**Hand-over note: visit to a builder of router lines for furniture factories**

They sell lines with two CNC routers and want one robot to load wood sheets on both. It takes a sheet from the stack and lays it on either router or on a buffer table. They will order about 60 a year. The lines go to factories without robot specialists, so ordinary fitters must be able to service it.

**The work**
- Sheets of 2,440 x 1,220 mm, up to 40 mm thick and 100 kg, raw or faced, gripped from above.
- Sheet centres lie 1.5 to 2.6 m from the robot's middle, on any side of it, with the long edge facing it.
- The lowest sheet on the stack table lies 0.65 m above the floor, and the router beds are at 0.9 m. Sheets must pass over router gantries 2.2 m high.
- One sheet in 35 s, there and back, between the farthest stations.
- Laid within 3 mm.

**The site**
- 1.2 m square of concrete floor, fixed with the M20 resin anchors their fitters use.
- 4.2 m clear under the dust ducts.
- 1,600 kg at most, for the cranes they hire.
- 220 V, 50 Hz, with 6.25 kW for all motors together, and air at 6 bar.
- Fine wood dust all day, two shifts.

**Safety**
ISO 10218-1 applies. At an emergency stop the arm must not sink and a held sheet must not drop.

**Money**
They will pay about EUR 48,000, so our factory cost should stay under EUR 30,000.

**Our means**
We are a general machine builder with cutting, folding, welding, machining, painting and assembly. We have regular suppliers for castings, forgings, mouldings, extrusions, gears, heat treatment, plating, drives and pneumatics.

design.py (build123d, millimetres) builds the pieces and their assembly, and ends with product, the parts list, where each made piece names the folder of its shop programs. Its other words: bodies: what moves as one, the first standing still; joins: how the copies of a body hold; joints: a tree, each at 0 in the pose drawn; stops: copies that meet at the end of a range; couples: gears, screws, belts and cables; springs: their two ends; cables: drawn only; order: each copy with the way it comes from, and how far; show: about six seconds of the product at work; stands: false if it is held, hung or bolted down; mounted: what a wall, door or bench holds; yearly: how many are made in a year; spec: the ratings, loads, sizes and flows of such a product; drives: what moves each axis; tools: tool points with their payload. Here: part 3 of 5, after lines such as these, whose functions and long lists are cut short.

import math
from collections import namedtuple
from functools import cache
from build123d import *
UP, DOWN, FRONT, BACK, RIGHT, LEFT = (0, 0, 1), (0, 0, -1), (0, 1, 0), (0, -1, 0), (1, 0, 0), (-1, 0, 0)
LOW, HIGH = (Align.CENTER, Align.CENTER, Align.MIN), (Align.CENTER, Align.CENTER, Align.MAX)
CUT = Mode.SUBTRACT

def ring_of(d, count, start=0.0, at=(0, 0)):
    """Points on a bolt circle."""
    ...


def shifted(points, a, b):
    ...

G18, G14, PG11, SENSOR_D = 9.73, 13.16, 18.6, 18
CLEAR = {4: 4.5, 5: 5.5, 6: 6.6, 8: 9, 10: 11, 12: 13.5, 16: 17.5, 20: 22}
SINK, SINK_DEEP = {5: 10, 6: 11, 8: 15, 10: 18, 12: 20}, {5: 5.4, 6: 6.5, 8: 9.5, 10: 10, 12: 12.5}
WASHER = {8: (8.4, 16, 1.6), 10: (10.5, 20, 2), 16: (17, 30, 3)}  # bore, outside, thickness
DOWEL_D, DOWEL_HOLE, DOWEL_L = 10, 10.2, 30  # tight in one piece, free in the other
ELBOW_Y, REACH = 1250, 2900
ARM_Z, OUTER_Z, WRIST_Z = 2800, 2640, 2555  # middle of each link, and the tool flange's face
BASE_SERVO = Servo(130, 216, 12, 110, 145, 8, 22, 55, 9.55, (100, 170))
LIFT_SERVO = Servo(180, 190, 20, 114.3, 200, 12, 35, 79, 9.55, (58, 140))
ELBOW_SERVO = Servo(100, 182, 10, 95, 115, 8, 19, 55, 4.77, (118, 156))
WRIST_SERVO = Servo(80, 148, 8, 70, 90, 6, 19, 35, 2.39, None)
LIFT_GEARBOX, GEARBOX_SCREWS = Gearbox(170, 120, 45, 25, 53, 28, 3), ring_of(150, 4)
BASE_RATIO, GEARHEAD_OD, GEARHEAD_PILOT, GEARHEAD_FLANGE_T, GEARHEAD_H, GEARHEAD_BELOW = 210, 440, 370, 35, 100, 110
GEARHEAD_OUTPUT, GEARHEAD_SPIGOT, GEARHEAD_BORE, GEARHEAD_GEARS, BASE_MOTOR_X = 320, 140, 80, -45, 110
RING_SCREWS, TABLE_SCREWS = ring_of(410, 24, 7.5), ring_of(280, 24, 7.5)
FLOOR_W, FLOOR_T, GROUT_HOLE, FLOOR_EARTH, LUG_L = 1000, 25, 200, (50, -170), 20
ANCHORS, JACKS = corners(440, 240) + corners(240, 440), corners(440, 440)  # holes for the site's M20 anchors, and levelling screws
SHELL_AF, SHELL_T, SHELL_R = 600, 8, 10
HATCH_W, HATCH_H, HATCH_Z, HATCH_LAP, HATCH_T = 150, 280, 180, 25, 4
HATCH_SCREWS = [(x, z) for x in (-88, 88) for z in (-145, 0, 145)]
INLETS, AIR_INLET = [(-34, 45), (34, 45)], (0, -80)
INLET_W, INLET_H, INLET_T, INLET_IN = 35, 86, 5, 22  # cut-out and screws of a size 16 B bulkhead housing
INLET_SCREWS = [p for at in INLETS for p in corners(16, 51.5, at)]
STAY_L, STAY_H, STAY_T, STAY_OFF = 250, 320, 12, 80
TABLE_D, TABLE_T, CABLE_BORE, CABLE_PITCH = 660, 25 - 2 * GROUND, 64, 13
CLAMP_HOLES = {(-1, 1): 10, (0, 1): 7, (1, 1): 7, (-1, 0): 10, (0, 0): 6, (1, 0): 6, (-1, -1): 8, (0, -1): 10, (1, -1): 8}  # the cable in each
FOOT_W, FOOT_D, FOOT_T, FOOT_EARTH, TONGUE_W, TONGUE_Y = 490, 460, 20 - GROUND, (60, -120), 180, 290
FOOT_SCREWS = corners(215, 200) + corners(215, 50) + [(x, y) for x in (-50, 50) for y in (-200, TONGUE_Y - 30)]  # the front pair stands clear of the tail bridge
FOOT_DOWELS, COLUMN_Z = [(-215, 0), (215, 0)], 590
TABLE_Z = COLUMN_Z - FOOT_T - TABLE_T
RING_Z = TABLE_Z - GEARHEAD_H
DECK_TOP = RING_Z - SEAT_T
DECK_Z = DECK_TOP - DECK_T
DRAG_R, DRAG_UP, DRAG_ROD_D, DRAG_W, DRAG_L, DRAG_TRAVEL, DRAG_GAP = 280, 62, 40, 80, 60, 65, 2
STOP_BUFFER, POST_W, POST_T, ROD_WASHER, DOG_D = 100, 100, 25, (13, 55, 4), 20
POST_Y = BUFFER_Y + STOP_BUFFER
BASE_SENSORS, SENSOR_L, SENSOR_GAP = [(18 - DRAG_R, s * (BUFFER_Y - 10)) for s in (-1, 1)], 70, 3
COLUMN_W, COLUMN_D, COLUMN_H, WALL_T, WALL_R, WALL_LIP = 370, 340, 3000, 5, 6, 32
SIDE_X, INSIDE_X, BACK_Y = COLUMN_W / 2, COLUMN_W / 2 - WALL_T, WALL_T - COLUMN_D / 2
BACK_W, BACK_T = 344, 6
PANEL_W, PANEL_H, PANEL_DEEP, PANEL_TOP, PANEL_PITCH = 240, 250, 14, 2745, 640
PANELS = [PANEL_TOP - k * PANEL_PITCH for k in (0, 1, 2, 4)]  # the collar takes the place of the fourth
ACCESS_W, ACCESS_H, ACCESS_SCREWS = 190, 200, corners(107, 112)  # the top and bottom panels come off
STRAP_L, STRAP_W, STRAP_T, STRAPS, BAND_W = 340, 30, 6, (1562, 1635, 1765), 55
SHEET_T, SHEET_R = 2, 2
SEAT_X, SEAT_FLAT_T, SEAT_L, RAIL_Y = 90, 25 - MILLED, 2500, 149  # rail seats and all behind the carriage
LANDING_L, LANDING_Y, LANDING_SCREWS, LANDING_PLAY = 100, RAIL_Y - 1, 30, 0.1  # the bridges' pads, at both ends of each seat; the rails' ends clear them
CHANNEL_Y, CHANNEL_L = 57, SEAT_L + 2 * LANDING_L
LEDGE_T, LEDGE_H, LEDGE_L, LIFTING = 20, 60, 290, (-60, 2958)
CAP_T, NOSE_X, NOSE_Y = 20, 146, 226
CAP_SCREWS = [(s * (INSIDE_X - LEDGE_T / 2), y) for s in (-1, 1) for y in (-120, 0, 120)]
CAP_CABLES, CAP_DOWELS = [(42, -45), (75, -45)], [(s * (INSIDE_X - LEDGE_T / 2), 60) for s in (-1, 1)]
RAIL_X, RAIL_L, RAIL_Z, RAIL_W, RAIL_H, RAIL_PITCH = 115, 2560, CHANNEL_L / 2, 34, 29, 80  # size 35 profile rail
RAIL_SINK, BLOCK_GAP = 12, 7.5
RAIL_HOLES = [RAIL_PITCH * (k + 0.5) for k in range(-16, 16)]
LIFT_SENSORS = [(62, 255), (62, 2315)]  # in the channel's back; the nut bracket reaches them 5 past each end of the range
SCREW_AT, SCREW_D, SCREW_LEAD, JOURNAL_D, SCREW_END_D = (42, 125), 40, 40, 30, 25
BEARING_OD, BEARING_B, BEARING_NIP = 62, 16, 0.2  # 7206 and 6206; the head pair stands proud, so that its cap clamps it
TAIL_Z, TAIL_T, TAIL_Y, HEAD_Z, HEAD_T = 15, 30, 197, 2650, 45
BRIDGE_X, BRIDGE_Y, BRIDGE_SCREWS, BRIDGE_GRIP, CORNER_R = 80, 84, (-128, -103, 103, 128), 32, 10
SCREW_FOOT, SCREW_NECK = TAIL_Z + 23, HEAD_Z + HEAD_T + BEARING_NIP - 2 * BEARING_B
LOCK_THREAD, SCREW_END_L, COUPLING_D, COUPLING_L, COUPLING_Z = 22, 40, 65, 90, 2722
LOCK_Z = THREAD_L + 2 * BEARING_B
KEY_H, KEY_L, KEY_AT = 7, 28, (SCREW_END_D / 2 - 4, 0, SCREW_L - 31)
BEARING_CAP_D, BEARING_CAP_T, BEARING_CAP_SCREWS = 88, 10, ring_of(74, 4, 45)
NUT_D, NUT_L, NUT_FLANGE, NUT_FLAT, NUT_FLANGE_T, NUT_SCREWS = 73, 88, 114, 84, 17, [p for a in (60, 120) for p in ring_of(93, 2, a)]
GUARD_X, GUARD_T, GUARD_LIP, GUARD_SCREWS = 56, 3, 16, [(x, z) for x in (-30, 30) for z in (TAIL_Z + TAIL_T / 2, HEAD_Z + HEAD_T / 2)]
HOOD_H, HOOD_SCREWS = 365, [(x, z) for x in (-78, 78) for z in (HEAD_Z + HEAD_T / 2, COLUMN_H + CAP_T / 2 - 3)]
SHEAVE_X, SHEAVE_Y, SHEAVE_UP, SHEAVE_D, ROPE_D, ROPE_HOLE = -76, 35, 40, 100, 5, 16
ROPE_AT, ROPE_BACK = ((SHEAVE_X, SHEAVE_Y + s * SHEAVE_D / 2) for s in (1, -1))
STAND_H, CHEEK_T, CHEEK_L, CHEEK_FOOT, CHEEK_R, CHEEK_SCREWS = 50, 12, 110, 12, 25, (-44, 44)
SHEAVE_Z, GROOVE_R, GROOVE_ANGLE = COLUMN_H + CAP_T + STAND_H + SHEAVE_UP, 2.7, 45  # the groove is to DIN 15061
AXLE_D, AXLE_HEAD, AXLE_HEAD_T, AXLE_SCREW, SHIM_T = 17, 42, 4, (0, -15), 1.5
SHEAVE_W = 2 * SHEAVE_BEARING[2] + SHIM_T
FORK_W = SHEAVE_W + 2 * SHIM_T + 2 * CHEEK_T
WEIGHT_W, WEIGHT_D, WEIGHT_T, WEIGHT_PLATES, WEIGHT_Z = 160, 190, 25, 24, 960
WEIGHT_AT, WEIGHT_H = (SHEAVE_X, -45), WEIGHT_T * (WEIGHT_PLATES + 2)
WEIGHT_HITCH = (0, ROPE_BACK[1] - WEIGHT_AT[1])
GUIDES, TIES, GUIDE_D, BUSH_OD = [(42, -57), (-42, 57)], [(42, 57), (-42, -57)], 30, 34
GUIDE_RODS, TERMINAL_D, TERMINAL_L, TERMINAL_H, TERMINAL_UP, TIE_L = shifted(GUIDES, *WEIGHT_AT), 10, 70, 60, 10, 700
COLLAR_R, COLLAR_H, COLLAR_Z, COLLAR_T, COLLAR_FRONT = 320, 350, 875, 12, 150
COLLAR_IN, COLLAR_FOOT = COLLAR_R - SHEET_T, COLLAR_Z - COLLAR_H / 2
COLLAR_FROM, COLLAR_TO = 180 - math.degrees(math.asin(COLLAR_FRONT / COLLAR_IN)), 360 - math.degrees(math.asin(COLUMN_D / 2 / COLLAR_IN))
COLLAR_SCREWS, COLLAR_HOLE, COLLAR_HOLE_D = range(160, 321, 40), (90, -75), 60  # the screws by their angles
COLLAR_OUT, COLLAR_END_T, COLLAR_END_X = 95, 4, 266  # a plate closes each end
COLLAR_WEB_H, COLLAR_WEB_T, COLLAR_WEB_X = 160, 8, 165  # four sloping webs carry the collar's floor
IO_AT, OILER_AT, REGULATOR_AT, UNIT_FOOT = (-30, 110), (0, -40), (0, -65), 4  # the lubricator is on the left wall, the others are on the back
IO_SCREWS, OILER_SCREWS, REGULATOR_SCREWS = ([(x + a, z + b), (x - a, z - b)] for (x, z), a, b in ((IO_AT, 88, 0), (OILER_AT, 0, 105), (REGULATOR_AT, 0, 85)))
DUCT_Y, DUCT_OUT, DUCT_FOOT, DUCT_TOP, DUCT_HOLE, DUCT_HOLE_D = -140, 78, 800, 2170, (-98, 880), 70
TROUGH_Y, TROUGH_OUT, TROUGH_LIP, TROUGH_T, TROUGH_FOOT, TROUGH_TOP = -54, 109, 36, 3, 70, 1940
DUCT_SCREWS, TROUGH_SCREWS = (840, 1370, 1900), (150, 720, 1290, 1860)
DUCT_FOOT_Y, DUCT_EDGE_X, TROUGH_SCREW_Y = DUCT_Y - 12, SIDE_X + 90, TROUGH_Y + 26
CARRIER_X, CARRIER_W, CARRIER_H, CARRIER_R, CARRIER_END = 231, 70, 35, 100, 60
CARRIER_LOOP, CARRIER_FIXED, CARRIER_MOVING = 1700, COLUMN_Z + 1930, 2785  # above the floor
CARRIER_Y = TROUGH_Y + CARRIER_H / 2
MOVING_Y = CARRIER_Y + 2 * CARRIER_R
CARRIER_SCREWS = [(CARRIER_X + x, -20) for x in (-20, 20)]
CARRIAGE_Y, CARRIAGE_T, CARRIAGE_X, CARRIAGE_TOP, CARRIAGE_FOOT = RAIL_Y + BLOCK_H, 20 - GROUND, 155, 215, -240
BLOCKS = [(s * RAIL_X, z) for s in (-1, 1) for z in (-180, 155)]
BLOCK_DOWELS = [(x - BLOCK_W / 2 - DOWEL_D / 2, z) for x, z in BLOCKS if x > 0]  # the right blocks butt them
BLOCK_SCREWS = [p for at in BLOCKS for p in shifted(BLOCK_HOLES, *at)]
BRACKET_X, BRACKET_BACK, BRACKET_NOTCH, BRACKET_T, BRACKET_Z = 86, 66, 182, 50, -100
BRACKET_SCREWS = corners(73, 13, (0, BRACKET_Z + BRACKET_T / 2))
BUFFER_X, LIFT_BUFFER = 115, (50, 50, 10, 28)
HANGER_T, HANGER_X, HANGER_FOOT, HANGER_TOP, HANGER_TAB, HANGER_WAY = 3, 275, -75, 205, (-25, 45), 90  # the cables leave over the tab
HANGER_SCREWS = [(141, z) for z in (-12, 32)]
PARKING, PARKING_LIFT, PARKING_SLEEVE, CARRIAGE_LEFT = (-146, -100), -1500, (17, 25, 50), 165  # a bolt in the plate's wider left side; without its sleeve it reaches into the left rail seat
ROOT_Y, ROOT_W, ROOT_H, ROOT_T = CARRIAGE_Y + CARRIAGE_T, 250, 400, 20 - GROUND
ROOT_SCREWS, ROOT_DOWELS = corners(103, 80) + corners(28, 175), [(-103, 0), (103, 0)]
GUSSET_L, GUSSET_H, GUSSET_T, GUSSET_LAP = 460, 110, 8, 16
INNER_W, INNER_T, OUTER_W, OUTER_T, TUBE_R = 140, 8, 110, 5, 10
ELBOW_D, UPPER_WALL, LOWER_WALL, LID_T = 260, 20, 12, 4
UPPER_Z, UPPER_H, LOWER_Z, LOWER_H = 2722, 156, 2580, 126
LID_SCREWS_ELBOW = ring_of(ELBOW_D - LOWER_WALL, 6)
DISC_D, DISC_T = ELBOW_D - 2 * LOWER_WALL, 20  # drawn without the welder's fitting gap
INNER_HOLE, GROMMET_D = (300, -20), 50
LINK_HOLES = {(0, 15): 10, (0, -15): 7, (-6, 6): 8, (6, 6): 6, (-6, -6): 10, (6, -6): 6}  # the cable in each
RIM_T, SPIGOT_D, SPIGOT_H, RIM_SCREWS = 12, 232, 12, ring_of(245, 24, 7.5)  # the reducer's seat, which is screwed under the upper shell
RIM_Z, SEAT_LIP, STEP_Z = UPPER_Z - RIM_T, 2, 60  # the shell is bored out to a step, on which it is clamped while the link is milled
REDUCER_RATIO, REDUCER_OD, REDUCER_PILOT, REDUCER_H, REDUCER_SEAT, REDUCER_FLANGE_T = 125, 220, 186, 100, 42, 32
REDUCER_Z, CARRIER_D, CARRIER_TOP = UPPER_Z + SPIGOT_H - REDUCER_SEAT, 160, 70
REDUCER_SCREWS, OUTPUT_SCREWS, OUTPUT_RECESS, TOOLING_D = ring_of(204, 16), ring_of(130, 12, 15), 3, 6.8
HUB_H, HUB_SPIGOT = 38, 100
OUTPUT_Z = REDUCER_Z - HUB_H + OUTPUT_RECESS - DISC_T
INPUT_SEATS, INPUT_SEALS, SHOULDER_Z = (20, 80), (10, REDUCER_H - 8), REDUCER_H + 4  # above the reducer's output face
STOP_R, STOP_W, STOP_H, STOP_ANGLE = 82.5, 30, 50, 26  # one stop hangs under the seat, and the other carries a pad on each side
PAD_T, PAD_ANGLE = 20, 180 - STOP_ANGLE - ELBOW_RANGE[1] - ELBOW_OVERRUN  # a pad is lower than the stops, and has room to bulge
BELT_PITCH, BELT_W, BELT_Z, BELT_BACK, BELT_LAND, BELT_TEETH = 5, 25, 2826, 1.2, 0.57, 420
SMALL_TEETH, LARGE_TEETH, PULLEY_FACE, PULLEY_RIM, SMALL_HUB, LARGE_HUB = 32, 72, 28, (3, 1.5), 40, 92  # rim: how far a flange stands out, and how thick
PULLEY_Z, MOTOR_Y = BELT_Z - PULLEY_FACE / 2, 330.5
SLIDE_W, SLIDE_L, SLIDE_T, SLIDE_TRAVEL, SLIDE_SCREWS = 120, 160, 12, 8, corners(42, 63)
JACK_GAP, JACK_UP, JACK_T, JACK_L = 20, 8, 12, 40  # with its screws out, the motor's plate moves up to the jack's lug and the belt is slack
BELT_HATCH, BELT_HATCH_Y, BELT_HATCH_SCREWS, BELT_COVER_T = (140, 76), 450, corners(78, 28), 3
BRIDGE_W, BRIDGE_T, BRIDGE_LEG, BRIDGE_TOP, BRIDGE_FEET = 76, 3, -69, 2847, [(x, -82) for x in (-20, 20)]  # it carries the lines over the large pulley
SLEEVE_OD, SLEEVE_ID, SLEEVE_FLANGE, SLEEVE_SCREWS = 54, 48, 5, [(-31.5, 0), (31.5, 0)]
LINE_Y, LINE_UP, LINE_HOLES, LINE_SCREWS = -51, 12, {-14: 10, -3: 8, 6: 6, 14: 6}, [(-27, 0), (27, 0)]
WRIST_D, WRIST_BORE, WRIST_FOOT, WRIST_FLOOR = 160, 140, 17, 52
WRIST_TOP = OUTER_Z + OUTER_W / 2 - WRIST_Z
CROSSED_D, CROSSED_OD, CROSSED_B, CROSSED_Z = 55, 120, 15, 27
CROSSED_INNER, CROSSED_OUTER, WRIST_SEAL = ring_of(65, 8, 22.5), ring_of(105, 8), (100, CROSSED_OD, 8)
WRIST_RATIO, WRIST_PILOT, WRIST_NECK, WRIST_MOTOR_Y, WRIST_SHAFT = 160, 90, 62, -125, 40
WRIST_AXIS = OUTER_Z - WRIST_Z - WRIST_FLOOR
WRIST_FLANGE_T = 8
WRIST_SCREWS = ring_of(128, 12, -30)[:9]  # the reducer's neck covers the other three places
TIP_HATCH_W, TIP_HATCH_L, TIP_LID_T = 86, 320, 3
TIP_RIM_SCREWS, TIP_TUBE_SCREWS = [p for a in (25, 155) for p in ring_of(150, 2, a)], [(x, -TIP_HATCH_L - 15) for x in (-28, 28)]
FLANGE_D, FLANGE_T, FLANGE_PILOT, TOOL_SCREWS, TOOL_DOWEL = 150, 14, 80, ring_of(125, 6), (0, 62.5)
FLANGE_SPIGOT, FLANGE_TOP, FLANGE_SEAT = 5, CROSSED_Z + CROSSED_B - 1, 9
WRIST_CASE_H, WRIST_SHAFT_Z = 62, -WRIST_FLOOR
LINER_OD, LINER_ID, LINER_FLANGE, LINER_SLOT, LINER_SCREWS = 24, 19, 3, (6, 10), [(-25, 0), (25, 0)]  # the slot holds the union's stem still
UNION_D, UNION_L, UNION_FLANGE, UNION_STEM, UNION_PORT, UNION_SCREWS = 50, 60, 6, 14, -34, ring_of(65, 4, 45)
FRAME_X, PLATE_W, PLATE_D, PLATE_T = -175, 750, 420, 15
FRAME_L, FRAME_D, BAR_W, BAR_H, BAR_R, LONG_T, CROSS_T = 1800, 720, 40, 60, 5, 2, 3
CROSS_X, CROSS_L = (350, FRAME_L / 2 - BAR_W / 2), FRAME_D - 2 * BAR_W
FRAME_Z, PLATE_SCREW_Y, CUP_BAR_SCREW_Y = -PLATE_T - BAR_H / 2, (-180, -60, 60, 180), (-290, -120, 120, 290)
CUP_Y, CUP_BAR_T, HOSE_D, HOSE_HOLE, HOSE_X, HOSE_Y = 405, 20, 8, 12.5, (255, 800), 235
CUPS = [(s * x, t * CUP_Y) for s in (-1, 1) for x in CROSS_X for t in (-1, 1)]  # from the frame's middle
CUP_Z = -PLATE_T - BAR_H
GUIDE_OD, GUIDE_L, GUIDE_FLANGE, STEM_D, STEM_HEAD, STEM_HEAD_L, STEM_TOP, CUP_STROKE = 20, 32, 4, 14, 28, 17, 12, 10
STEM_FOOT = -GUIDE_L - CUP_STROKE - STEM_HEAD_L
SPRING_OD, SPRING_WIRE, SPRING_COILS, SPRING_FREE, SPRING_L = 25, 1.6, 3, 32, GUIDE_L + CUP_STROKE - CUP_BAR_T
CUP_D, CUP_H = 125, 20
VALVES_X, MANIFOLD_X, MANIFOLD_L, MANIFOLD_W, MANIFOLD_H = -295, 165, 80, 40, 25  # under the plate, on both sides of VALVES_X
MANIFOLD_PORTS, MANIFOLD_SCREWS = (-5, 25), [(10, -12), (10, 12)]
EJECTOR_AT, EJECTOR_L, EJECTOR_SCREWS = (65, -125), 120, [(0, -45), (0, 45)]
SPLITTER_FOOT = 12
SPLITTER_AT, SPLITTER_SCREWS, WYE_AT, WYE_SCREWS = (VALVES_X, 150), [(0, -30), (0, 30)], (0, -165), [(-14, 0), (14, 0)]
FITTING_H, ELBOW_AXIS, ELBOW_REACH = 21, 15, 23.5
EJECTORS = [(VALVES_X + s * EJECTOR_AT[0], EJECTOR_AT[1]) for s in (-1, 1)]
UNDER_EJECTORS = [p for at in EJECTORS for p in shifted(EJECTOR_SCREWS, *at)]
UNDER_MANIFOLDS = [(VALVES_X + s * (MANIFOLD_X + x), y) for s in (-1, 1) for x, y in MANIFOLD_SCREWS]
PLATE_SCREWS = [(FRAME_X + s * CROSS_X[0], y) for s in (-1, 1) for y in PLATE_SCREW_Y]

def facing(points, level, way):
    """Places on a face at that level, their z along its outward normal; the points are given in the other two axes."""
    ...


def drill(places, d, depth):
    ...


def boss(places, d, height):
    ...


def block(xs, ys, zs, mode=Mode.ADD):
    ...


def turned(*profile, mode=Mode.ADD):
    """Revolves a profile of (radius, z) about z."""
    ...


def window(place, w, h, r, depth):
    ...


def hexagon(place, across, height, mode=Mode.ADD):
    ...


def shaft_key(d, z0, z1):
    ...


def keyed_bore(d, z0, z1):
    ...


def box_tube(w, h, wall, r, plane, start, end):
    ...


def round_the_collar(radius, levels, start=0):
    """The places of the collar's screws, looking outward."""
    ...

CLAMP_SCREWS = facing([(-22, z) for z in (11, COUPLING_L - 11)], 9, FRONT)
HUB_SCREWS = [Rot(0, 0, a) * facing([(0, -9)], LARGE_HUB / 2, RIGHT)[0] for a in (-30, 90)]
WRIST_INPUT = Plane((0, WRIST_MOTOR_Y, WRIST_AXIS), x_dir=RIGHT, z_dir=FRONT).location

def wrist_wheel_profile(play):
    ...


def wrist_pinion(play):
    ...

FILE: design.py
@cache
def make_wrist_reducer_case():
    servo, half = WRIST_SERVO, WRIST_NECK / 2
    with BuildPart() as case:
        turned((0, -6), (WRIST_PILOT / 2, -6), (WRIST_PILOT / 2, 0), (69, 0), (69, WRIST_FLANGE_T), (56, WRIST_FLANGE_T), (56, WRIST_CASE_H), (0, WRIST_CASE_H))
        with BuildSketch(Plane(WRIST_INPUT)):
            RectangleRounded(WRIST_NECK, WRIST_NECK - 4, 10)
        extrude(amount=-WRIST_MOTOR_Y - half)
        with BuildSketch(Plane(WRIST_INPUT)):
            RectangleRounded(servo.frame, servo.frame, 5)
        extrude(amount=36)
        drill(facing(WRIST_SCREWS, WRIST_FLANGE_T, UP), CLEAR[6], WRIST_FLANGE_T)
        drill(facing(ring_of(servo.circle, 4, 45, (0, WRIST_AXIS)), WRIST_MOTOR_Y, BACK), servo.screw, 16)
        drill(facing([(0, WRIST_AXIS)], WRIST_MOTOR_Y, BACK), servo.pilot, 4)
        drill(facing([(0, WRIST_AXIS)], WRIST_MOTOR_Y, BACK), 30, 6)
        drill(facing(LINER_SCREWS, WRIST_CASE_H, UP), 4, 8)
        turned(*wrist_wheel_profile(0.03), mode=CUT)
        with Locations(WRIST_INPUT):
            add(wrist_pinion(0.03), mode=CUT)
    return case.part


@cache
def make_wrist_reducer_input():
    with BuildPart() as pinion:
        add(wrist_pinion(0))
        keyed_bore(WRIST_SERVO.shaft, 0, WRIST_SERVO.reach + 1)
    return pinion.part


@cache
def make_wrist_reducer_output():
    with BuildPart() as wheel:
        turned(*wrist_wheel_profile(0))
        turned((30, WRIST_AXIS - 9.3), (50, WRIST_AXIS - 9.3), (50, WRIST_AXIS + 9.3), (30, WRIST_AXIS + 9.3), mode=CUT)  # the pinion runs in a groove in its rim
        shaft_key(WRIST_SHAFT, WRIST_SHAFT_Z + 1, WRIST_SHAFT_Z + 41)
        drill([Pos(0, 0, WRIST_CASE_H)], WRIST_SHAFT + 1, 1)
        Hole(LINER_OD / 2 + 1)
    return wheel.part


# ---------------------------------------------------------------- bought: electrics and air

@cache
def make_inlet():
    with BuildPart() as inlet:
        with BuildSketch():
            RectangleRounded(43, 113, 5)
        extrude(amount=INLET_T)
        with BuildSketch():
            RectangleRounded(43, 93, 5)
        extrude(amount=28)
        Box(INLET_W - 4, INLET_H - 4, INLET_IN, align=HIGH)
        window(Pos(0, 0, 28), 34, 84, 3, 14)
        block((-17, -11), (36, 42), (14, 26))  # coding key
        drill(facing(shifted(INLET_SCREWS[:4], -INLETS[0][0], -INLETS[0][1]), INLET_T, UP), CLEAR[4], INLET_T)
    return inlet.part


@cache
def make_air_inlet():
    with BuildPart() as coupling:
        turned((0, -28), (10, -28), (10, 0), (9, 0), (9, 30), (0, 30))
        hexagon(Pos(), 24, 7)
        Hole(4)
    return coupling.part


@cache
def make_earth_lug():
    """The wire enters from +x."""
    with BuildPart() as lug:
        Cylinder(6, 1, align=LOW)
        block((0, 16), (-2.5, 2.5), (0, 1))
        boss(facing([(0, 3)], 13, RIGHT), 5.6, LUG_L - 13)
        Hole(3.2)
    return lug.part


@cache
def make_sensor():
    with BuildPart() as sensor:
        turned((0, 0), (SENSOR_D / 2 - 0.5, 0), (SENSOR_D / 2, -0.5), (SENSOR_D / 2, -SENSOR_L), (6, -SENSOR_L), (6, -SENSOR_L - 10), (0, -SENSOR_L - 10))
    return sensor.part


@cache
def make_grommet(hole, wall):
    r = hole / 2
    with BuildPart() as grommet:
        turned((r - 4, 2.5), (r + 3, 2.5), (r + 3, 0), (r, 0), (r, -wall), (r + 2, -wall), (r, -wall - 2.5), (r - 4, -wall - 2.5))
    return grommet.part


@cache
def make_link_grommet():
    """Its web grips the cables, and keeps fingers from the belt."""
    with BuildPart() as grommet:
        add(make_grommet(GROMMET_D, INNER_T))
        Cylinder(GROMMET_D / 2 - 1, 3, align=HIGH)
        for at, d in LINK_HOLES.items():
            drill(facing([at], 0, UP), d, 3)
    return grommet.part


@cache
def make_cable_gland():
    with BuildPart() as gland:
        turned((0, -9), (PG11 / 2, -9), (PG11 / 2, 0), (9, 0), (9, 20), (7, 23), (0, 23))
        hexagon(Pos(), 21, 4)
        hexagon(Pos(0, 0, 8), 20, 10)
        Hole(5.2)
    return gland.part


@cache
def make_cable_clamp():
    """Grips the cables in the column's foot, so that they twist in the pedestal only."""
    r = (CABLE_BORE + 0.8) / 2  # squeezed by its hole
    with BuildPart() as clamp:
        turned((0, -FOOT_T), (r - 1, -FOOT_T), (r, 1 - FOOT_T), (r, 0), (r + 4, 0), (r + 4, 4), (0, 4))
        for (i, j), d in CLAMP_HOLES.items():
            with Locations((i * CABLE_PITCH, j * CABLE_PITCH)):
                Hole(d / 2)
    return clamp.part


@cache
def make_line_clamp():
    """Holds the four lines down on the cable bridge."""
    with BuildPart() as clamp:
        Box(66, 14, LINE_UP + 9, align=LOW)
        for x, d in LINE_HOLES.items():
            drill(facing([(x, LINE_UP)], 7, FRONT), d, 14)
        drill(facing(LINE_SCREWS, LINE_UP + 9, UP), CLEAR[4], LINE_UP + 9)
        drill(facing(LINE_SCREWS, LINE_UP + 9, UP), 8, 4)
    return clamp.part


def union_stem_profile(play):
    r, low = LINER_ID / 2 - 0.1 + play, 8 - UNION_L - play
    return [(0, low), (r + 5, low), (r + 5, -12 + play), (r, -12 + play), (r, UNION_STEM - 1), (r - 1, UNION_STEM), (0, UNION_STEM)]


@cache
def make_union_body():
    """Turns with the gripper; the air leaves at -y, the cable at +y."""
    with BuildPart() as body:
        turned((0, -FLANGE_SPIGOT - UNION_L), (UNION_D / 2, -FLANGE_SPIGOT - UNION_L), (UNION_D / 2, -FLANGE_SPIGOT - UNION_FLANGE), (FLANGE_PILOT / 2 - 1, -FLANGE_SPIGOT - UNION_FLANGE),
               (FLANGE_PILOT / 2 - 1, -FLANGE_SPIGOT), (0, -FLANGE_SPIGOT))
        boss(facing([(0, UNION_PORT)], 0, BACK), 18, UNION_D / 2 + 18)
        boss(facing([(0, UNION_PORT)], 0, FRONT), 12, UNION_D / 2 + 12)
        turned(*union_stem_profile(0.03), mode=CUT)
        drill(facing(UNION_SCREWS, -FLANGE_SPIGOT, UP), CLEAR[4], UNION_FLANGE)
    return body.part


@cache
def make_union_stem():
    """Hose and cable end on its top."""
    with BuildPart() as stem:
        turned(*union_stem_profile(0))
        with Locations((0, 0, LINER_SLOT[1] / 2)):
            Cylinder(LINER_SLOT[0] / 2 - 0.1, LINER_OD, rotation=(90, 0, 0))
    return stem.part


@cache
def make_hose_bush():
    r = HOSE_HOLE / 2
    with BuildPart() as bush:
        turned((4.5, 1.5), (8, 1.5), (8, 0), (r, 0), (r, -BAR_W), (r + 0.4, -BAR_W), (r - 0.5, -BAR_W - 2.5), (4.5, -BAR_W - 2.5))
    return bush.part


@cache
def make_carrier_end():
    """The cable carrier's end link, which hangs under z = 0."""
    with BuildPart() as end:
        box_tube(CARRIER_W, CARRIER_H, 5, 6, Plane.XY, -CARRIER_END, 0)
        drill(facing(shifted(CARRIER_SCREWS, -CARRIER_X, 0), -CARRIER_H / 2, BACK), 5, 5)
    return end.part


@cache
def make_carrier():
    """The links that lie in the bend; the two straight runs, whose lengths change, are among the cables"""
    with BuildPart() as bend:
        with BuildSketch():
            with Locations((0, -CARRIER_R)):
                RectangleRounded(CARRIER_W, CARRIER_H, 6)
                RectangleRounded(CARRIER_W - 10, CARRIER_H - 10, 1, mode=CUT)
        revolve(axis=Axis.X, revolution_arc=180)
    return bend.part


@cache
def make_io_module():
    with BuildPart() as module:
        Box(194, 60, UNIT_FOOT, align=LOW)
        Box(156, 90, 55, align=LOW)
        with Locations((0, 0, 55)), GridLocations(12, 60, 12, 2):  # terminals
            Box(10, 22, 14, align=LOW)
        drill(facing(shifted(IO_SCREWS, -IO_AT[0], -IO_AT[1]), UNIT_FOOT, UP), CLEAR[6], UNIT_FOOT)
    return module.part


@cache
def make_lubricator():
    with BuildPart() as pump:
        Box(70, 230, UNIT_FOOT, align=LOW)
        block((-45, 45), (-90, -20), (0, 100))
        boss(facing([(0, 52)], -20, FRONT), 86, 110)
        drill(facing(shifted(OILER_SCREWS, -OILER_AT[0], -OILER_AT[1]), UNIT_FOOT, UP), CLEAR[6], UNIT_FOOT)
    return pump.part


@cache
def make_regulator():
    with BuildPart() as unit:
        Box(30, 190, UNIT_FOOT, align=LOW)
        block((-26, 26), (-10, 35), (0, 62))
        boss(facing([(0, 35)], 35, FRONT), 36, 36)
        boss(facing([(0, 35)], -10, BACK), 44, 60)
        boss([Pos(0, 12, 62)], 40, 18)  # gauge with pressure switch
        drill(facing(shifted(REGULATOR_SCREWS, -REGULATOR_AT[0], -REGULATOR_AT[1]), UNIT_FOOT, UP), CLEAR[6], UNIT_FOOT)
    return unit.part


@cache
def make_ejector():
    """Air comes in at -y, the vacuum leaves at +y; it hangs under z = 0."""
    half = EJECTOR_L / 2
    with BuildPart() as ejector:
        Box(40, EJECTOR_L, 25, align=HIGH)
        block((-18, 18), (-32, 32), (-52, -25))  # valves, filter and vacuum switch
        boss(facing([(0, -MANIFOLD_H / 2)], half, FRONT) + facing([(0, -MANIFOLD_H / 2)], -half, BACK), 15, 12)
        boss(facing([(12, -40)], 32, FRONT), 12, 10)
        drill(facing(EJECTOR_SCREWS, 0, UP), CLEAR[5], 25)
    return ejector.part


@cache
def make_splitter():
    with BuildPart() as splitter:
        Box(32, 76, SPLITTER_FOOT, align=HIGH)
        Box(32, 44, 30, align=HIGH)
        boss(facing([(0, -20)], 16, RIGHT) + facing([(0, -20)], -16, LEFT), 12, 10)
        drill(facing(SPLITTER_SCREWS, 0, UP), CLEAR[5], SPLITTER_FOOT)
    return splitter.part


@cache
def make_wye():
    with BuildPart() as wye:
        Box(42, 30, MANIFOLD_H, align=HIGH)
        boss(facing([(0, -MANIFOLD_H / 2)], 15, FRONT), 18, 14)
        boss(facing([(x, -MANIFOLD_H / 2) for x in (-10, 10)], -15, BACK), 15, 12)
        drill(facing(WYE_SCREWS, 0, UP), CLEAR[5], MANIFOLD_H)
    return wye.part


@cache
def make_straight_fitting():
    with BuildPart() as fitting:
        turned((3, -6), (G18 / 2, -6), (G18 / 2, 0), (6.9, 0), (6.9, FITTING_H - 2.5), (5.8, FITTING_H - 2.5), (5.8, FITTING_H), (HOSE_D / 2 + 0.1, FITTING_H), (HOSE_D / 2 + 0.1, 3), (3, 3))
        hexagon(Pos(), 14, 5)
        Hole(3)
    return fitting.part


@cache
def make_elbow_fitting():
    mouth = facing([(0, ELBOW_AXIS)], ELBOW_REACH, RIGHT)
    with BuildPart() as fitting:
        turned((0, -6), (G18 / 2, -6), (G18 / 2, 0), (6, 0), (6, ELBOW_AXIS), (0, ELBOW_AXIS))
        hexagon(Pos(), 13, 5)
        boss(facing([(0, ELBOW_AXIS)], -8, RIGHT), 15, ELBOW_REACH + 8)
        drill(mouth, HOSE_D + 0.2, ELBOW_REACH + 4)
        drill(facing([(0, 0)], -6, DOWN), 6, ELBOW_AXIS + 6)
    return fitting.part


@cache
def make_cup_fitting():
    with BuildPart() as fitting:
        turned((0, 9.5), (G14 / 2 - 0.8, 9.5), (G14 / 2, 8.7), (G14 / 2, 0), (6, 0), (6, -9), (7.25, -9), (6, -12), (6, -13), (0, -13))
        hexagon(Pos(0, 0, -5), 17, 5)
        Hole(3.5)
    return fitting.part


@cache
def make_cup():
    r, roof = CUP_D / 2, 5 - CUP_H
    with BuildPart() as cup:
        turned((6, -5), (12, -5), (13, -8), (0.65 * r, -11), (r, 1.25 - CUP_H), (r, -CUP_H), (0.65 * r, roof), (6, roof), (6, -12), (7.25, -9), (6, -9))
        with Locations((0, 0, roof - 1)), PolarLocations(r / 2, 8):  # pads that keep the sheet from being drawn in
            Box(10, 3, 3)
    return cup.part


@cache
def make_tube_plug():
    with BuildPart() as plug:
        with BuildSketch():
            RectangleRounded(BAR_W, BAR_H, BAR_R)
        extrude(amount=3)
        with BuildSketch():
            RectangleRounded(BAR_W - 2 * LONG_T, BAR_H - 2 * LONG_T, BAR_R - LONG_T)
            RectangleRounded(BAR_W - 2 * LONG_T - 5, BAR_H - 2 * LONG_T - 5, 2, mode=CUT)
        extrude(amount=-14)
    return plug.part


# ---------------------------------------------------------------- where the pieces stand, body by body

def on(frame, points, level, way):
    return [frame * place for place in facing(points, level, way)]


FLOOR, FLIP = Pos(), Rot(180, 0, 0)
COLUMN, ARM, ELBOW, WRIST = Pos(0, 0, COLUMN_Z), Pos(0, 0, ARM_Z), Pos(0, ELBOW_Y, 0), Pos(0, REACH, WRIST_Z)
SERVICE, PLUGS = (facing([(0, FLOOR_T + HATCH_Z)], s * SHELL_AF / 2, (0, s, 0))[0] for s in (1, -1))
BASE_DRIVE, DRAG = Pos(0, 0, RING_Z), Pos(-DRAG_R, 0, DECK_TOP + DRAG_UP)
BASE_INPUT = BASE_DRIVE * Pos(BASE_MOTOR_X, 0, 0)

BASE_MOTOR = BASE_INPUT * Pos(0, 0, -GEARHEAD_BELOW)
ROD_ENDS = [at for s in (-1, 1) for at in on(DRAG, [(0, 0)], s * (POST_Y + POST_T), (0, s, 0))]
PAD_PLACES = [COLUMN, COLUMN * Pos(0, 0, CHANNEL_L) * Rot(0, 180, 0)]
SPINDLE = COLUMN * Pos(*SCREW_AT, 0)
LIFT_MOTOR = SPINDLE * Pos(0, 0, COLUMN_H + CAP_T) * FLIP
LIFT_DRIVE = SPINDLE * Pos(0, 0, COLUMN_H - LIFT_GEARBOX.length) * FLIP
SCREW_BEARING = (JOURNAL_D, BEARING_OD, BEARING_B)
HEAD_BEARINGS, TAIL_BEARING = [SPINDLE * Pos(0, 0, SCREW_NECK + k * BEARING_B) for k in (0, 1)], [SPINDLE * Pos(0, 0, SCREW_FOOT - BEARING_B)]
FORK = on(COLUMN, [(SHEAVE_Y, SHEAVE_Z)], SHEAVE_X, RIGHT)[0]
SHEAVE_BEARINGS = [FORK * Pos(0, 0, z) for z in (-SHEAVE_W / 2, SHIM_T / 2)]
COLLAR, COLLAR_BACK = COLUMN * Pos(0, 0, COLLAR_FOOT), on(COLUMN, [(0, COLLAR_Z)], BACK_Y, BACK)[0]
COLLAR_LEFT = on(COLUMN, [(0, COLLAR_Z)], -SIDE_X, LEFT)[0] * Rot(0, 0, 180)
WEIGHT = Pos(*WEIGHT_AT, WEIGHT_Z)
STANDS = [COLUMN * Pos(SHEAVE_X + s * (FORK_W - CHEEK_T) / 2, SHEAVE_Y, COLUMN_H + CAP_T) for s in (-1, 1)]
SLIDE, BELT_COVER = ARM * Pos(0, MOTOR_Y, INNER_W / 2), on(ARM, [(BELT_HATCH_Y, 0)], -INNER_W / 2, LEFT)[0]
ELBOW_MOTOR = SLIDE * Pos(0, 0, SLIDE_T) * FLIP
SMALL_PULLEY, LARGE_PULLEY = Pos(0, MOTOR_Y, PULLEY_Z), ELBOW * Pos(0, 0, PULLEY_Z)
REDUCER, ROOF, OUTPUT = (ELBOW * Pos(0, 0, z) for z in (REDUCER_Z, BRIDGE_TOP, OUTPUT_Z))
INPUT_BEARINGS = [REDUCER * Pos(0, 0, z) for z in INPUT_SEATS]
WRIST_DRIVE = WRIST * Pos(0, 0, WRIST_FLOOR)
WRIST_MOTOR = WRIST_DRIVE * WRIST_INPUT
FRAME, MANIFOLD_Z, BAR_Y = WRIST * Pos(FRAME_X, 0, 0), -PLATE_T - MANIFOLD_H / 2, (FRAME_D - BAR_W) / 2
MANIFOLDS = [WRIST * Pos(VALVES_X, 0, 0) * Rot(0, 0, a) * Pos(MANIFOLD_X, 0, MANIFOLD_Z) for a in (180, 0)]
STEMS = [FRAME * Pos(x, y, CUP_Z) for x, y in CUPS]
ACCESS = on(COLUMN, [(0, PANELS[0]), (0, PANELS[-1])], BACK_Y + PANEL_DEEP + SHEET_T, BACK)
EARTHS = [Pos(*FLOOR_EARTH, FLOOR_T), COLUMN * Pos(*FOOT_EARTH, 0)]
CUP_BARS = [x for x, y in CUPS if y > 0]
CUP_BAR_SCREWS = [(x, y) for x in CUP_BARS for y in CUP_BAR_SCREW_Y]

BODIES = {
    "pedestal": {
        "Floor plate": [FLOOR],
        "Pedestal shell": [Rot(0, 0, a) * Pos(0, 0, FLOOR_T) for a in (0, 180)],
        "Pedestal gusset": [Rot(0, 0, a) * at for a in range(45, 360, 90) for s in (-1, 1) for at in facing([(SHELL_AF / 2, FLOOR_T)], s * STAY_OFF + STAY_T / 2, BACK)],
        "Deck": [Pos(0, 0, DECK_Z)],
        "Ring seat": [Pos(0, 0, DECK_TOP)],
        "Stop post": [at for y in (-POST_Y, POST_Y + POST_T) for at in facing([(-DRAG_R, DECK_TOP)], y, BACK)],
        "Stop rod": on(DRAG, [(0, 0)], 0, FRONT),
        "Base buffer": [at * FLIP * Pos(0, 0, POST_T) for at in ROD_ENDS],
        "Rod washer": ROD_ENDS,
        "Rod bolt": [at * Pos(0, 0, ROD_WASHER[2]) for at in ROD_ENDS],
        "Levelling screw": facing(JACKS, 40, UP),
        "Service cover": [SERVICE],
        "Connector plate": [PLUGS],
        "Hatch screw": on(SERVICE, HATCH_SCREWS, HATCH_T, UP) + on(PLUGS, HATCH_SCREWS, HATCH_T, UP),
        "Power inlet": on(PLUGS, INLETS[:1], HATCH_T, UP),
        "Signal inlet": on(PLUGS, INLETS[1:], HATCH_T, UP),
        "Inlet screw": on(PLUGS, INLET_SCREWS, HATCH_T + INLET_T, UP),
        "Air inlet": on(PLUGS, [AIR_INLET], HATCH_T, UP),
        "Air inlet nut": on(PLUGS, [AIR_INLET], 0, DOWN),
        "Earth lug": [EARTHS[0] * Rot(0, 0, -90), EARTHS[0] * Pos(0, 0, 1) * Rot(0, 0, 180)],
        "Earth washer": [EARTHS[0] * Pos(0, 0, 2)],
        "Earth screw": [EARTHS[0] * Pos(0, 0, 3)],
        "Base gearbox case": [BASE_DRIVE],
        "Base motor stator": [BASE_MOTOR * Rot(0, 0, -90)],
        "Base motor screw": on(BASE_MOTOR, ring_of(BASE_SERVO.circle, 4, 45), -BASE_SERVO.flange, DOWN),
        "Base limit switch": facing(BASE_SENSORS, DECK_TOP, UP),
        "Switch nut": facing(BASE_SENSORS, DECK_Z, DOWN),
        "Ring screw": on(BASE_DRIVE, RING_SCREWS, GEARHEAD_FLANGE_T, UP),
    },
    "drag stop": {"Drag block": [DRAG]},
    "base rotor": {"Base motor rotor": [BASE_MOTOR], "Base gearbox input": [BASE_INPUT]},
    "column": {
        "Base gearbox output": [BASE_DRIVE],
        "Turntable": [Pos(0, 0, TABLE_Z)],
        "Table screw": facing(TABLE_SCREWS, TABLE_Z + TABLE_T - SINK_DEEP[12], UP),
        "Limit dog": facing([(DRAG_R, 0)], TABLE_Z, DOWN),
        "Foot dowel": on(COLUMN, FOOT_DOWELS, -FOOT_T - DOWEL_L / 2, UP),
        "Column foot": [COLUMN * Pos(0, 0, -FOOT_T)],
        "Foot washer": on(COLUMN, FOOT_SCREWS, 0, UP),
        "Foot bolt": on(COLUMN, FOOT_SCREWS, WASHER[16][2], UP),
        "Cable clamp": [COLUMN],
        "Fall buffer": on(COLUMN, [WEIGHT_AT], 0, UP),
        "Earth lug": [EARTHS[1] * Rot(0, 0, 90)],
        "Earth washer": [EARTHS[1] * Pos(0, 0, 1)],
        "Earth screw": [EARTHS[1] * Pos(0, 0, 2)],
        "Left wall": [COLUMN * Pos(-SIDE_X, 0, 0)],
        "Right wall": [COLUMN * Pos(SIDE_X, 0, 0)],
        "Back wall": on(COLUMN, [(0, 0)], BACK_Y + BACK_T, BACK),
        "Panel": on(COLUMN, [(0, z) for z in PANELS[1:-1]], BACK_Y + PANEL_DEEP + SHEET_T, BACK),
        "Access frame": ACCESS,
        "Access nut": [at for frame in ACCESS for at in on(frame, ACCESS_SCREWS, 0, DOWN)],
        "Access cover": [frame * Pos(0, 0, SHEET_T) for frame in ACCESS],
        "Access screw": [at for frame in ACCESS for at in on(frame, ACCESS_SCREWS, 2 * SHEET_T, UP)],
        "Strap": on(COLUMN, [(0, z) for z in STRAPS], -COLUMN_D / 2, BACK),
        "Head band": on(COLUMN, [(0, COLUMN_H - BAND_W)], -COLUMN_D / 2, BACK),
        "Screw channel": [COLUMN * Pos(0, CHANNEL_Y, 0)],
        "Left rail seat": [COLUMN * Pos(-RAIL_X, RAIL_Y, RAIL_Z)],
        "Right rail seat": [COLUMN * Pos(RAIL_X, RAIL_Y, RAIL_Z)],
        "Left bridge pad": PAD_PLACES,
        "Right bridge pad": PAD_PLACES,
        "Ledge": [COLUMN * Pos(s * (INSIDE_X - LEDGE_T / 2), 0, COLUMN_H) for s in (-1, 1)],
        "Rail": on(COLUMN, [(s * RAIL_X, RAIL_Z) for s in (-1, 1)], RAIL_Y, FRONT),
        "Rail screw": on(COLUMN, [(s * RAIL_X, RAIL_Z + z) for s in (-1, 1) for z in RAIL_HOLES], RAIL_Y + RAIL_H - RAIL_SINK, FRONT),
        "Lift limit switch": on(COLUMN, LIFT_SENSORS, BRACKET_BACK - SENSOR_GAP, FRONT),
        "Switch nut": on(COLUMN, LIFT_SENSORS, CHANNEL_Y, BACK),
        "Tail bridge": [COLUMN * Pos(0, 0, TAIL_Z)],
        "Head bridge": [COLUMN * Pos(0, 0, HEAD_Z)],
        "Bridge screw": on(COLUMN, [(x, z) for z in (LANDING_SCREWS, CHANNEL_L - LANDING_SCREWS) for x in BRIDGE_SCREWS], LANDING_Y + BRIDGE_GRIP, FRONT),
        "Head bearing outer ring": HEAD_BEARINGS,
        "Tail bearing outer ring": TAIL_BEARING,
        "Bearing cap": [SPINDLE * Pos(0, 0, SCREW_FOOT + LOCK_Z)],
        "Bearing cap screw": on(SPINDLE, BEARING_CAP_SCREWS, SCREW_FOOT + LOCK_Z + BEARING_CAP_T, UP),
        "Guide rod": on(COLUMN, GUIDE_RODS, COLUMN_H, UP),
        "Cap": [COLUMN * Pos(0, 0, COLUMN_H)],
        "Cap screw": on(COLUMN, CAP_SCREWS + GUIDE_RODS, COLUMN_H + CAP_T - SINK_DEEP[10], UP),
        "Cap dowel": on(COLUMN, CAP_DOWELS, COLUMN_H - DOWEL_L / 2, UP),
        "Cable gland": on(COLUMN, CAP_CABLES, COLUMN_H + CAP_T, UP),
        "Lift gearbox case": [LIFT_DRIVE],
        "Lift gearbox screw": on(SPINDLE, GEARBOX_SCREWS, COLUMN_H + CAP_T - SINK_DEEP[8], UP),
        "Lift motor stator": [LIFT_MOTOR * Rot(0, 0, 90)],
        "Lift motor screw": on(LIFT_MOTOR, ring_of(LIFT_SERVO.circle, 4, 45), -LIFT_SERVO.flange, DOWN),
        "Sheave stand": STANDS,
        "Cheek screw": [at for stand in STANDS for at in on(stand, [(0, y) for y in CHEEK_SCREWS], STAND_H + CHEEK_FOOT, UP)],
        "Sheave cheek": [FORK * Pos(0, -SHEAVE_UP, z) for z in (-FORK_W / 2, FORK_W / 2 - CHEEK_T)],
        "Sheave axle": [FORK * Pos(0, 0, -FORK_W / 2)],
        "Sheave shim": [FORK * Pos(0, 0, z) for z in (-SHIM_T / 2, -SHEAVE_W / 2 - SHIM_T, SHEAVE_W / 2)],
        "Sheave bearing inner ring": SHEAVE_BEARINGS,
        "Axle screw": on(FORK, [AXLE_SCREW], -FORK_W / 2 - AXLE_HEAD_T, DOWN),
        "Screw cover": [COLUMN * Pos(0, TAIL_Y, 0)],
        "Screw cover screw": on(COLUMN, GUARD_SCREWS, TAIL_Y + GUARD_T, FRONT),
        "Hood": [COLUMN * Pos(0, NOSE_Y, HEAD_Z)],
        "Hood screw": on(COLUMN, HOOD_SCREWS, NOSE_Y + SHEET_T, FRONT),
        "Collar plate": [COLLAR * Pos(0, 0, z) for z in (0, COLLAR_H - COLLAR_T)],
        "Collar end": [COLLAR * Pos(x, y, COLLAR_T) for x, y in ((-SIDE_X, COLLAR_FRONT), (COLLAR_END_X, -COLUMN_D / 2))],
        "Collar web": [COLLAR * Plane((-SIDE_X, y, 0), x_dir=LEFT, z_dir=BACK).location for y in (COLLAR_WEB_T - COLLAR_FRONT, COLLAR_FRONT)]
                      + [COLLAR * Plane((s * COLLAR_WEB_X - COLLAR_WEB_T / 2, -COLUMN_D / 2, 0), x_dir=BACK, z_dir=RIGHT).location for s in (-1, 1)],
        "Collar grommet": on(COLLAR_BACK, [COLLAR_HOLE], 0, UP),
        "IO module": on(COLLAR_BACK, [IO_AT], 0, UP),
        "Lubricator": on(COLLAR_LEFT, [OILER_AT], 0, UP),
        "Filter regulator": on(COLLAR_BACK, [REGULATOR_AT], 0, UP),
        "Unit screw": on(COLLAR_BACK, IO_SCREWS + REGULATOR_SCREWS, UNIT_FOOT, UP) + on(COLLAR_LEFT, OILER_SCREWS, UNIT_FOOT, UP),
        "Collar cover": [COLLAR * Rot(0, 0, COLLAR_FROM)],
        "Collar screw": [COLLAR * at for at in round_the_collar(COLLAR_R, [COLLAR_T / 2, COLLAR_H - COLLAR_T / 2])],
        "Carrier trough": [COLUMN * Pos(SIDE_X, 0, 0)],
        "Trough nut": on(COLUMN, [(DUCT_EDGE_X, z) for z in DUCT_SCREWS], TROUGH_Y, FRONT),
        "Trough screw": on(COLUMN, [(TROUGH_SCREW_Y, z) for z in TROUGH_SCREWS], SIDE_X + TROUGH_T, RIGHT),
        "Carrier end": [Pos(CARRIER_X, CARRIER_Y, CARRIER_FIXED)],
        "Carrier screw": facing(shifted(CARRIER_SCREWS, 0, CARRIER_FIXED), TROUGH_Y - TROUGH_T, BACK),
        "Duct grommet": on(COLUMN, [DUCT_HOLE], SIDE_X, RIGHT),
        "Duct": [COLUMN * Pos(SIDE_X, 0, 0)],
        "Duct foot screw": on(COLUMN, [(DUCT_FOOT_Y, z) for z in DUCT_SCREWS], SIDE_X + SHEET_T, RIGHT),
        "Duct edge screw": on(COLUMN, [(DUCT_EDGE_X, z) for z in DUCT_SCREWS], TROUGH_Y - TROUGH_T - SHEET_T, BACK),
    },
    "screw": {
        "Ball screw": [SPINDLE * Pos(0, 0, SCREW_FOOT)],
        "Head bearing inner ring": HEAD_BEARINGS,
        "Tail bearing inner ring": TAIL_BEARING,
        "Tail circlip": [TAIL_BEARING[0] * FLIP],
        "Lock nut": [SPINDLE * Pos(0, 0, SCREW_FOOT + LOCK_Z)],
        "Screw key": [SPINDLE * Pos(0, 0, SCREW_FOOT) * Pos(KEY_AT)],
        "Coupling": [SPINDLE * Pos(0, 0, COUPLING_Z)],
        "Coupling screw": [SPINDLE * Pos(0, 0, COUPLING_Z) * at for at in CLAMP_SCREWS],
        "Lift gearbox output": [LIFT_DRIVE],
    },
    "lift rotor": {"Lift motor rotor": [LIFT_MOTOR], "Lift gearbox input": [LIFT_DRIVE]},
    "sheave": {"Sheave": [FORK], "Sheave bearing outer ring": SHEAVE_BEARINGS},
    "counterweight": {
        "Weight end plate": [WEIGHT * Pos(0, 0, z) for z in (WEIGHT_H - WEIGHT_T, 0)],
        "Weight plate": [WEIGHT * Pos(0, 0, WEIGHT_T * k) for k in range(WEIGHT_PLATES, 0, -1)],
        "Weight bush": on(WEIGHT, GUIDES, WEIGHT_H, UP) + on(WEIGHT, GUIDES, 0, DOWN),
        "Tie rod": on(WEIGHT, TIES, (WEIGHT_H + TIE_L) / 2, UP),
        "Tie washer": on(WEIGHT, TIES, WEIGHT_H, UP) + on(WEIGHT, TIES, 0, DOWN),
        "Tie nut": on(WEIGHT, TIES, WEIGHT_H + WASHER[16][2], UP) + on(WEIGHT, TIES, -WASHER[16][2], DOWN),
        "Rope terminal": on(WEIGHT, [WEIGHT_HITCH], WEIGHT_H + TERMINAL_UP, UP),
        "Terminal jam nut": on(WEIGHT, [WEIGHT_HITCH], WEIGHT_H, UP),
    },
    "carrier": {"Cable carrier": [Pos(CARRIER_X, CARRIER_Y + CARRIER_R, CARRIER_LOOP)]},
    "carriage": {
        "Rail block": on(ARM, BLOCKS, RAIL_Y, FRONT),
        "Carriage plate": [ARM * Pos(0, CARRIAGE_Y, 0)],
        "Block screw": on(ARM, BLOCK_SCREWS, ROOT_Y - SINK_DEEP[8], FRONT),
        "Block dowel": on(ARM, BLOCK_DOWELS, ROOT_Y - DOWEL_L - 1, FRONT),
        "Buffer": [at for z, way in ((CARRIAGE_TOP, UP), (CARRIAGE_FOOT, DOWN)) for at in on(ARM, [(s * BUFFER_X, CARRIAGE_Y + CARRIAGE_T / 2) for s in (-1, 1)], z, way)],
        "Nut bracket": [ARM * Pos(0, 0, BRACKET_Z)],
        "Bracket screw": on(ARM, BRACKET_SCREWS, ROOT_Y - SINK_DEEP[12], FRONT),
        "Ball nut": on(ARM, [SCREW_AT], BRACKET_Z, UP),
        "Ball nut screw": on(ARM, shifted(NUT_SCREWS, *SCREW_AT), BRACKET_Z - NUT_FLANGE_T, DOWN),
        "Rope terminal": on(ARM, [ROPE_AT], BRACKET_Z + BRACKET_T, UP),
        "Terminal nut": on(ARM, [ROPE_AT], BRACKET_Z, DOWN),
        "Carrier hanger": [ARM],
        "Carrier end": [Pos(CARRIER_X, MOVING_Y, CARRIER_MOVING)],
        "Hanger screw": on(ARM, HANGER_SCREWS, ROOT_Y + HANGER_T, FRONT),
        "Parking sleeve": on(ARM, [PARKING], ROOT_Y, FRONT),
        "Parking bolt": on(ARM, [PARKING], ROOT_Y + PARKING_SLEEVE[2], FRONT),
        "Carrier screw": facing(shifted(CARRIER_SCREWS, 0, CARRIER_MOVING), MOVING_Y - CARRIER_H / 2 - HANGER_T, BACK),
        "Root dowel": on(ARM, ROOT_DOWELS, ROOT_Y - DOWEL_L / 2, FRONT),
        "Root flange": on(ARM, [(0, 0)], ROOT_Y, FRONT),
        "Root washer": on(ARM, ROOT_SCREWS, ROOT_Y + ROOT_T, FRONT),
        "Root bolt": on(ARM, ROOT_SCREWS, ROOT_Y + ROOT_T + WASHER[16][2], FRONT),
        "Root gusset": [at for s in (1, -1) for x in (-INNER_W / 2 - GUSSET_T, INNER_W / 2) for at in on(ARM, [(ROOT_Y + ROOT_T, s * (INNER_W / 2 - GUSSET_LAP))], s * x, (s, 0, 0))],
        "Inner tube": [ARM * ELBOW],
        "Link grommet": [at * Rot(0, 0, 90 - 90 * s) for s in (-1, 1) for at in on(ARM, [INNER_HOLE], s * INNER_W / 2, (s, 0, 0))],
        "Upper shell": [ELBOW * Pos(0, 0, UPPER_Z)],
        "Reducer seat": [ELBOW * Pos(0, 0, RIM_Z)],
        "Seat screw": on(ELBOW, RIM_SCREWS, RIM_Z + SINK_DEEP[6], DOWN),
        "Elbow stop": [ELBOW * Rot(0, 0, 180) * Pos(0, 0, RIM_Z - STOP_H)],
        "Elbow reducer case": [REDUCER],
        "Reducer screw": on(REDUCER, REDUCER_SCREWS, REDUCER_SEAT + REDUCER_FLANGE_T, UP),
        "Input seal": on(REDUCER, [(0, 0)], REDUCER_H, DOWN),
        "Input bearing outer ring": INPUT_BEARINGS[1:],
        "Cable bridge": [REDUCER * Pos(0, 0, REDUCER_H)],
        "Cable bridge screw": on(REDUCER, BRIDGE_FEET, REDUCER_H + BRIDGE_T, UP),
        "Cable sleeve": [ROOF],
        "Sleeve screw": on(ROOF, SLEEVE_SCREWS, SLEEVE_FLANGE, UP),
        "Line clamp": [ROOF * Pos(0, LINE_Y, 0)],
        "Line clamp screw": on(ROOF, shifted(LINE_SCREWS, 0, LINE_Y), LINE_UP + 5, UP),
        "Motor plate": [SLIDE],
        "Motor plate washer": on(SLIDE, SLIDE_SCREWS, SLIDE_T, UP),
        "Motor plate screw": on(SLIDE, SLIDE_SCREWS, SLIDE_T + WASHER[8][2], UP),
        "Jack lug": [SLIDE * Pos(0, SLIDE_L / 2 + JACK_GAP, 0)],
        "Jack screw": on(SLIDE, [(0, JACK_UP)], SLIDE_L / 2 + JACK_L, FRONT),
        "Belt cover": [BELT_COVER],
        "Belt cover screw": on(BELT_COVER, BELT_HATCH_SCREWS, BELT_COVER_T, UP),
        "Elbow motor stator": [ELBOW_MOTOR * Rot(0, 0, 180)],
        "Elbow motor screw": on(ELBOW_MOTOR, ring_of(ELBOW_SERVO.circle, 4, 45), -ELBOW_SERVO.flange, DOWN),
        "Belt": [ELBOW * Pos(0, 0, BELT_Z - BELT_W / 2)],
        "Elbow lid": on(ELBOW, [(0, 0)], UPPER_Z + UPPER_H, UP),
        "Elbow lid screw": on(ELBOW, LID_SCREWS_ELBOW, UPPER_Z + UPPER_H + LID_T, UP),
    },
    "elbow rotor": {
        "Elbow motor rotor": [ELBOW_MOTOR],
        "Small pulley": [SMALL_PULLEY],
        "Small pulley screw": on(SMALL_PULLEY, [(0, PULLEY_FACE + 8)], -ELBOW_SERVO.shaft / 2 - 8, LEFT),
    },
    "elbow input": {
        "Elbow reducer input": [REDUCER],
        "Input bearing inner ring": INPUT_BEARINGS,
        "Large pulley": [LARGE_PULLEY],
        "Large pulley screw": [LARGE_PULLEY * at for at in HUB_SCREWS],
    },
    "outer link": {
        "Elbow reducer output": [REDUCER],
        "Input seal": [REDUCER * Pos(0, 0, INPUT_SEALS[0])],
        "Input bearing outer ring": INPUT_BEARINGS[:1],
        "Output hub": [REDUCER * Pos(0, 0, -HUB_H)],
        "Output deck": [OUTPUT],
        "Output screw": on(OUTPUT, OUTPUT_SCREWS, 0, DOWN),
        "Elbow stop": [OUTPUT * Pos(0, 0, DISC_T)],
        "Stop pad": [OUTPUT * Rot(0, 0, a) * Pos(0, 0, DISC_T + z) for z in (0, PAD_T) for a in (90 - STOP_ANGLE / 2 - PAD_ANGLE, 90 + STOP_ANGLE / 2)],
        "Lower shell": [ELBOW * Pos(0, 0, LOWER_Z)],
        "Elbow lid": on(ELBOW, [(0, 0)], LOWER_Z, DOWN),
        "Elbow lid screw": on(ELBOW, LID_SCREWS_ELBOW, LOWER_Z - LID_T, DOWN),
        "Outer tube": [ELBOW * Pos(0, 0, OUTER_Z)],
        "Side gusset": [ELBOW * Pos(0, 0, OUTER_Z) * Rot(0, a, 0) for a in (0, 180)],
        "Wrist housing": [WRIST],
        "Wrist bearing outer ring": [WRIST * Pos(0, 0, CROSSED_Z)],
        "Wrist bearing screw": on(WRIST, CROSSED_OUTER, CROSSED_Z + SINK_DEEP[5], DOWN),
        "Wrist seal": [WRIST * Pos(0, 0, WRIST_FOOT + 1)],
        "Wrist reducer case": [WRIST_DRIVE],
        "Wrist reducer screw": on(WRIST_DRIVE, WRIST_SCREWS, WRIST_FLANGE_T, UP),
        "Wrist motor stator": [WRIST_MOTOR],
        "Wrist motor screw": on(WRIST_MOTOR, ring_of(WRIST_SERVO.circle, 4, 45), -WRIST_SERVO.flange, DOWN),
        "Wrist liner": [WRIST_DRIVE * Pos(0, 0, WRIST_CASE_H)],
        "Liner screw": on(WRIST_DRIVE, LINER_SCREWS, WRIST_CASE_H + LINER_FLANGE, UP),
        "Union stem": [WRIST],
        "Wrist lid": [WRIST * Pos(0, 0, WRIST_TOP)],
        "Wrist lid screw": on(WRIST, TIP_RIM_SCREWS + TIP_TUBE_SCREWS, WRIST_TOP + TIP_LID_T, UP),
    },
    "wrist rotor": {"Wrist motor rotor": [WRIST_MOTOR], "Wrist reducer input": [WRIST_MOTOR]},
    "gripper": {
        "Wrist reducer output": [WRIST_DRIVE],
        "Wrist bearing inner ring": [WRIST * Pos(0, 0, CROSSED_Z)],
        "Tool flange": [WRIST],
        "Flange screw": on(WRIST, CROSSED_INNER, FLANGE_SEAT, DOWN),
        "Tool dowel": on(WRIST, [TOOL_DOWEL], -8, UP),
        "Union body": [WRIST],
        "Union screw": on(WRIST, UNION_SCREWS, -FLANGE_SPIGOT - UNION_FLANGE, DOWN),
        "Gripper plate": [WRIST * Pos(0, 0, -PLATE_T)],
        "Tool washer": on(WRIST, TOOL_SCREWS, -PLATE_T, DOWN),
        "Tool screw": on(WRIST, TOOL_SCREWS, -PLATE_T - WASHER[10][2], DOWN),
        "Long bar": on(FRAME, [(0, s * BAR_Y) for s in (-1, 1)], FRAME_Z, UP),
        "Inner cross bar": on(FRAME, [(s * CROSS_X[0], 0) for s in (-1, 1)], FRAME_Z, UP),
        "End cross bar": on(FRAME, [(s * CROSS_X[1], 0) for s in (-1, 1)], FRAME_Z, UP),
        "Tube plug": [at for s in (-1, 1) for at in on(FRAME, [(t * BAR_Y, FRAME_Z) for t in (-1, 1)], s * FRAME_L / 2, (s, 0, 0))],
        "Hose bush": [at for t in (-1, 1) for at in on(FRAME, [(s * x, FRAME_Z) for s in (-1, 1) for x in HOSE_X], t * CROSS_L / 2, (0, -t, 0))]
                     + [at for s in (-1, 1) for at in on(FRAME, [(t * HOSE_Y, FRAME_Z) for t in (-1, 1)], s * (CROSS_X[0] + BAR_W / 2), (s, 0, 0))],
        "Rivet nut": on(WRIST, PLATE_SCREWS, -PLATE_T, UP) + on(FRAME, CUP_BAR_SCREWS, CUP_Z, DOWN),
        "Plate screw": on(WRIST, PLATE_SCREWS, 0, UP),
        "Cup bar": on(FRAME, [(x, 0) for x in CUP_BARS], CUP_Z, UP),
        "Cup bar screw": on(FRAME, CUP_BAR_SCREWS, CUP_Z - CUP_BAR_T, DOWN),
        "Stem guide": STEMS,
        "Cup spring": [at * Pos(0, 0, -CUP_BAR_T - SPRING_L) for at in STEMS],
        "Manifold": MANIFOLDS,
        "Straight fitting": [at for m in MANIFOLDS for at in on(m, [(0, 0)], -MANIFOLD_L / 2, LEFT) + [at for s in (-1, 1) for at in on(m, [(x, 0) for x in MANIFOLD_PORTS], s * MANIFOLD_W / 2, (0, s, 0))]],
        "Ejector": on(WRIST, EJECTORS, -PLATE_T, UP),
        "Air splitter": on(WRIST, [WYE_AT], -PLATE_T, UP),
        "Valve screw": on(WRIST, UNDER_EJECTORS + UNDER_MANIFOLDS + shifted(WYE_SCREWS, *WYE_AT), -PLATE_T - MANIFOLD_H, DOWN),
        "Signal splitter": on(WRIST, [SPLITTER_AT], -PLATE_T, UP),
        "Splitter screw": on(WRIST, shifted(SPLITTER_SCREWS, *SPLITTER_AT), -PLATE_T - SPLITTER_FOOT, DOWN),
    },
    **{f"cup {k}": {
        "Cup stem": [at],
        "Stem circlip": [at * Pos(0, 0, GUIDE_FLANGE)],
        "Elbow fitting": [at * Pos(0, 0, STEM_TOP) * Rot(0, 0, 180 if x > 0 else 0)],
        "Cup fitting": [at * Pos(0, 0, STEM_FOOT)],
        "Suction cup": [at * Pos(0, 0, STEM_FOOT)],
    } for k, (at, (x, y)) in enumerate(zip(STEMS, CUPS), 1)},
}

AT, MEMBERS = {}, {body: [] for body in BODIES}
for body, pieces in BODIES.items():
    for name, places in pieces.items():
        before = len(AT.setdefault(name, []))
        AT[name] += places
        MEMBERS[body] += [f"{name}-{before + k + 1}" for k in range(len(places))]
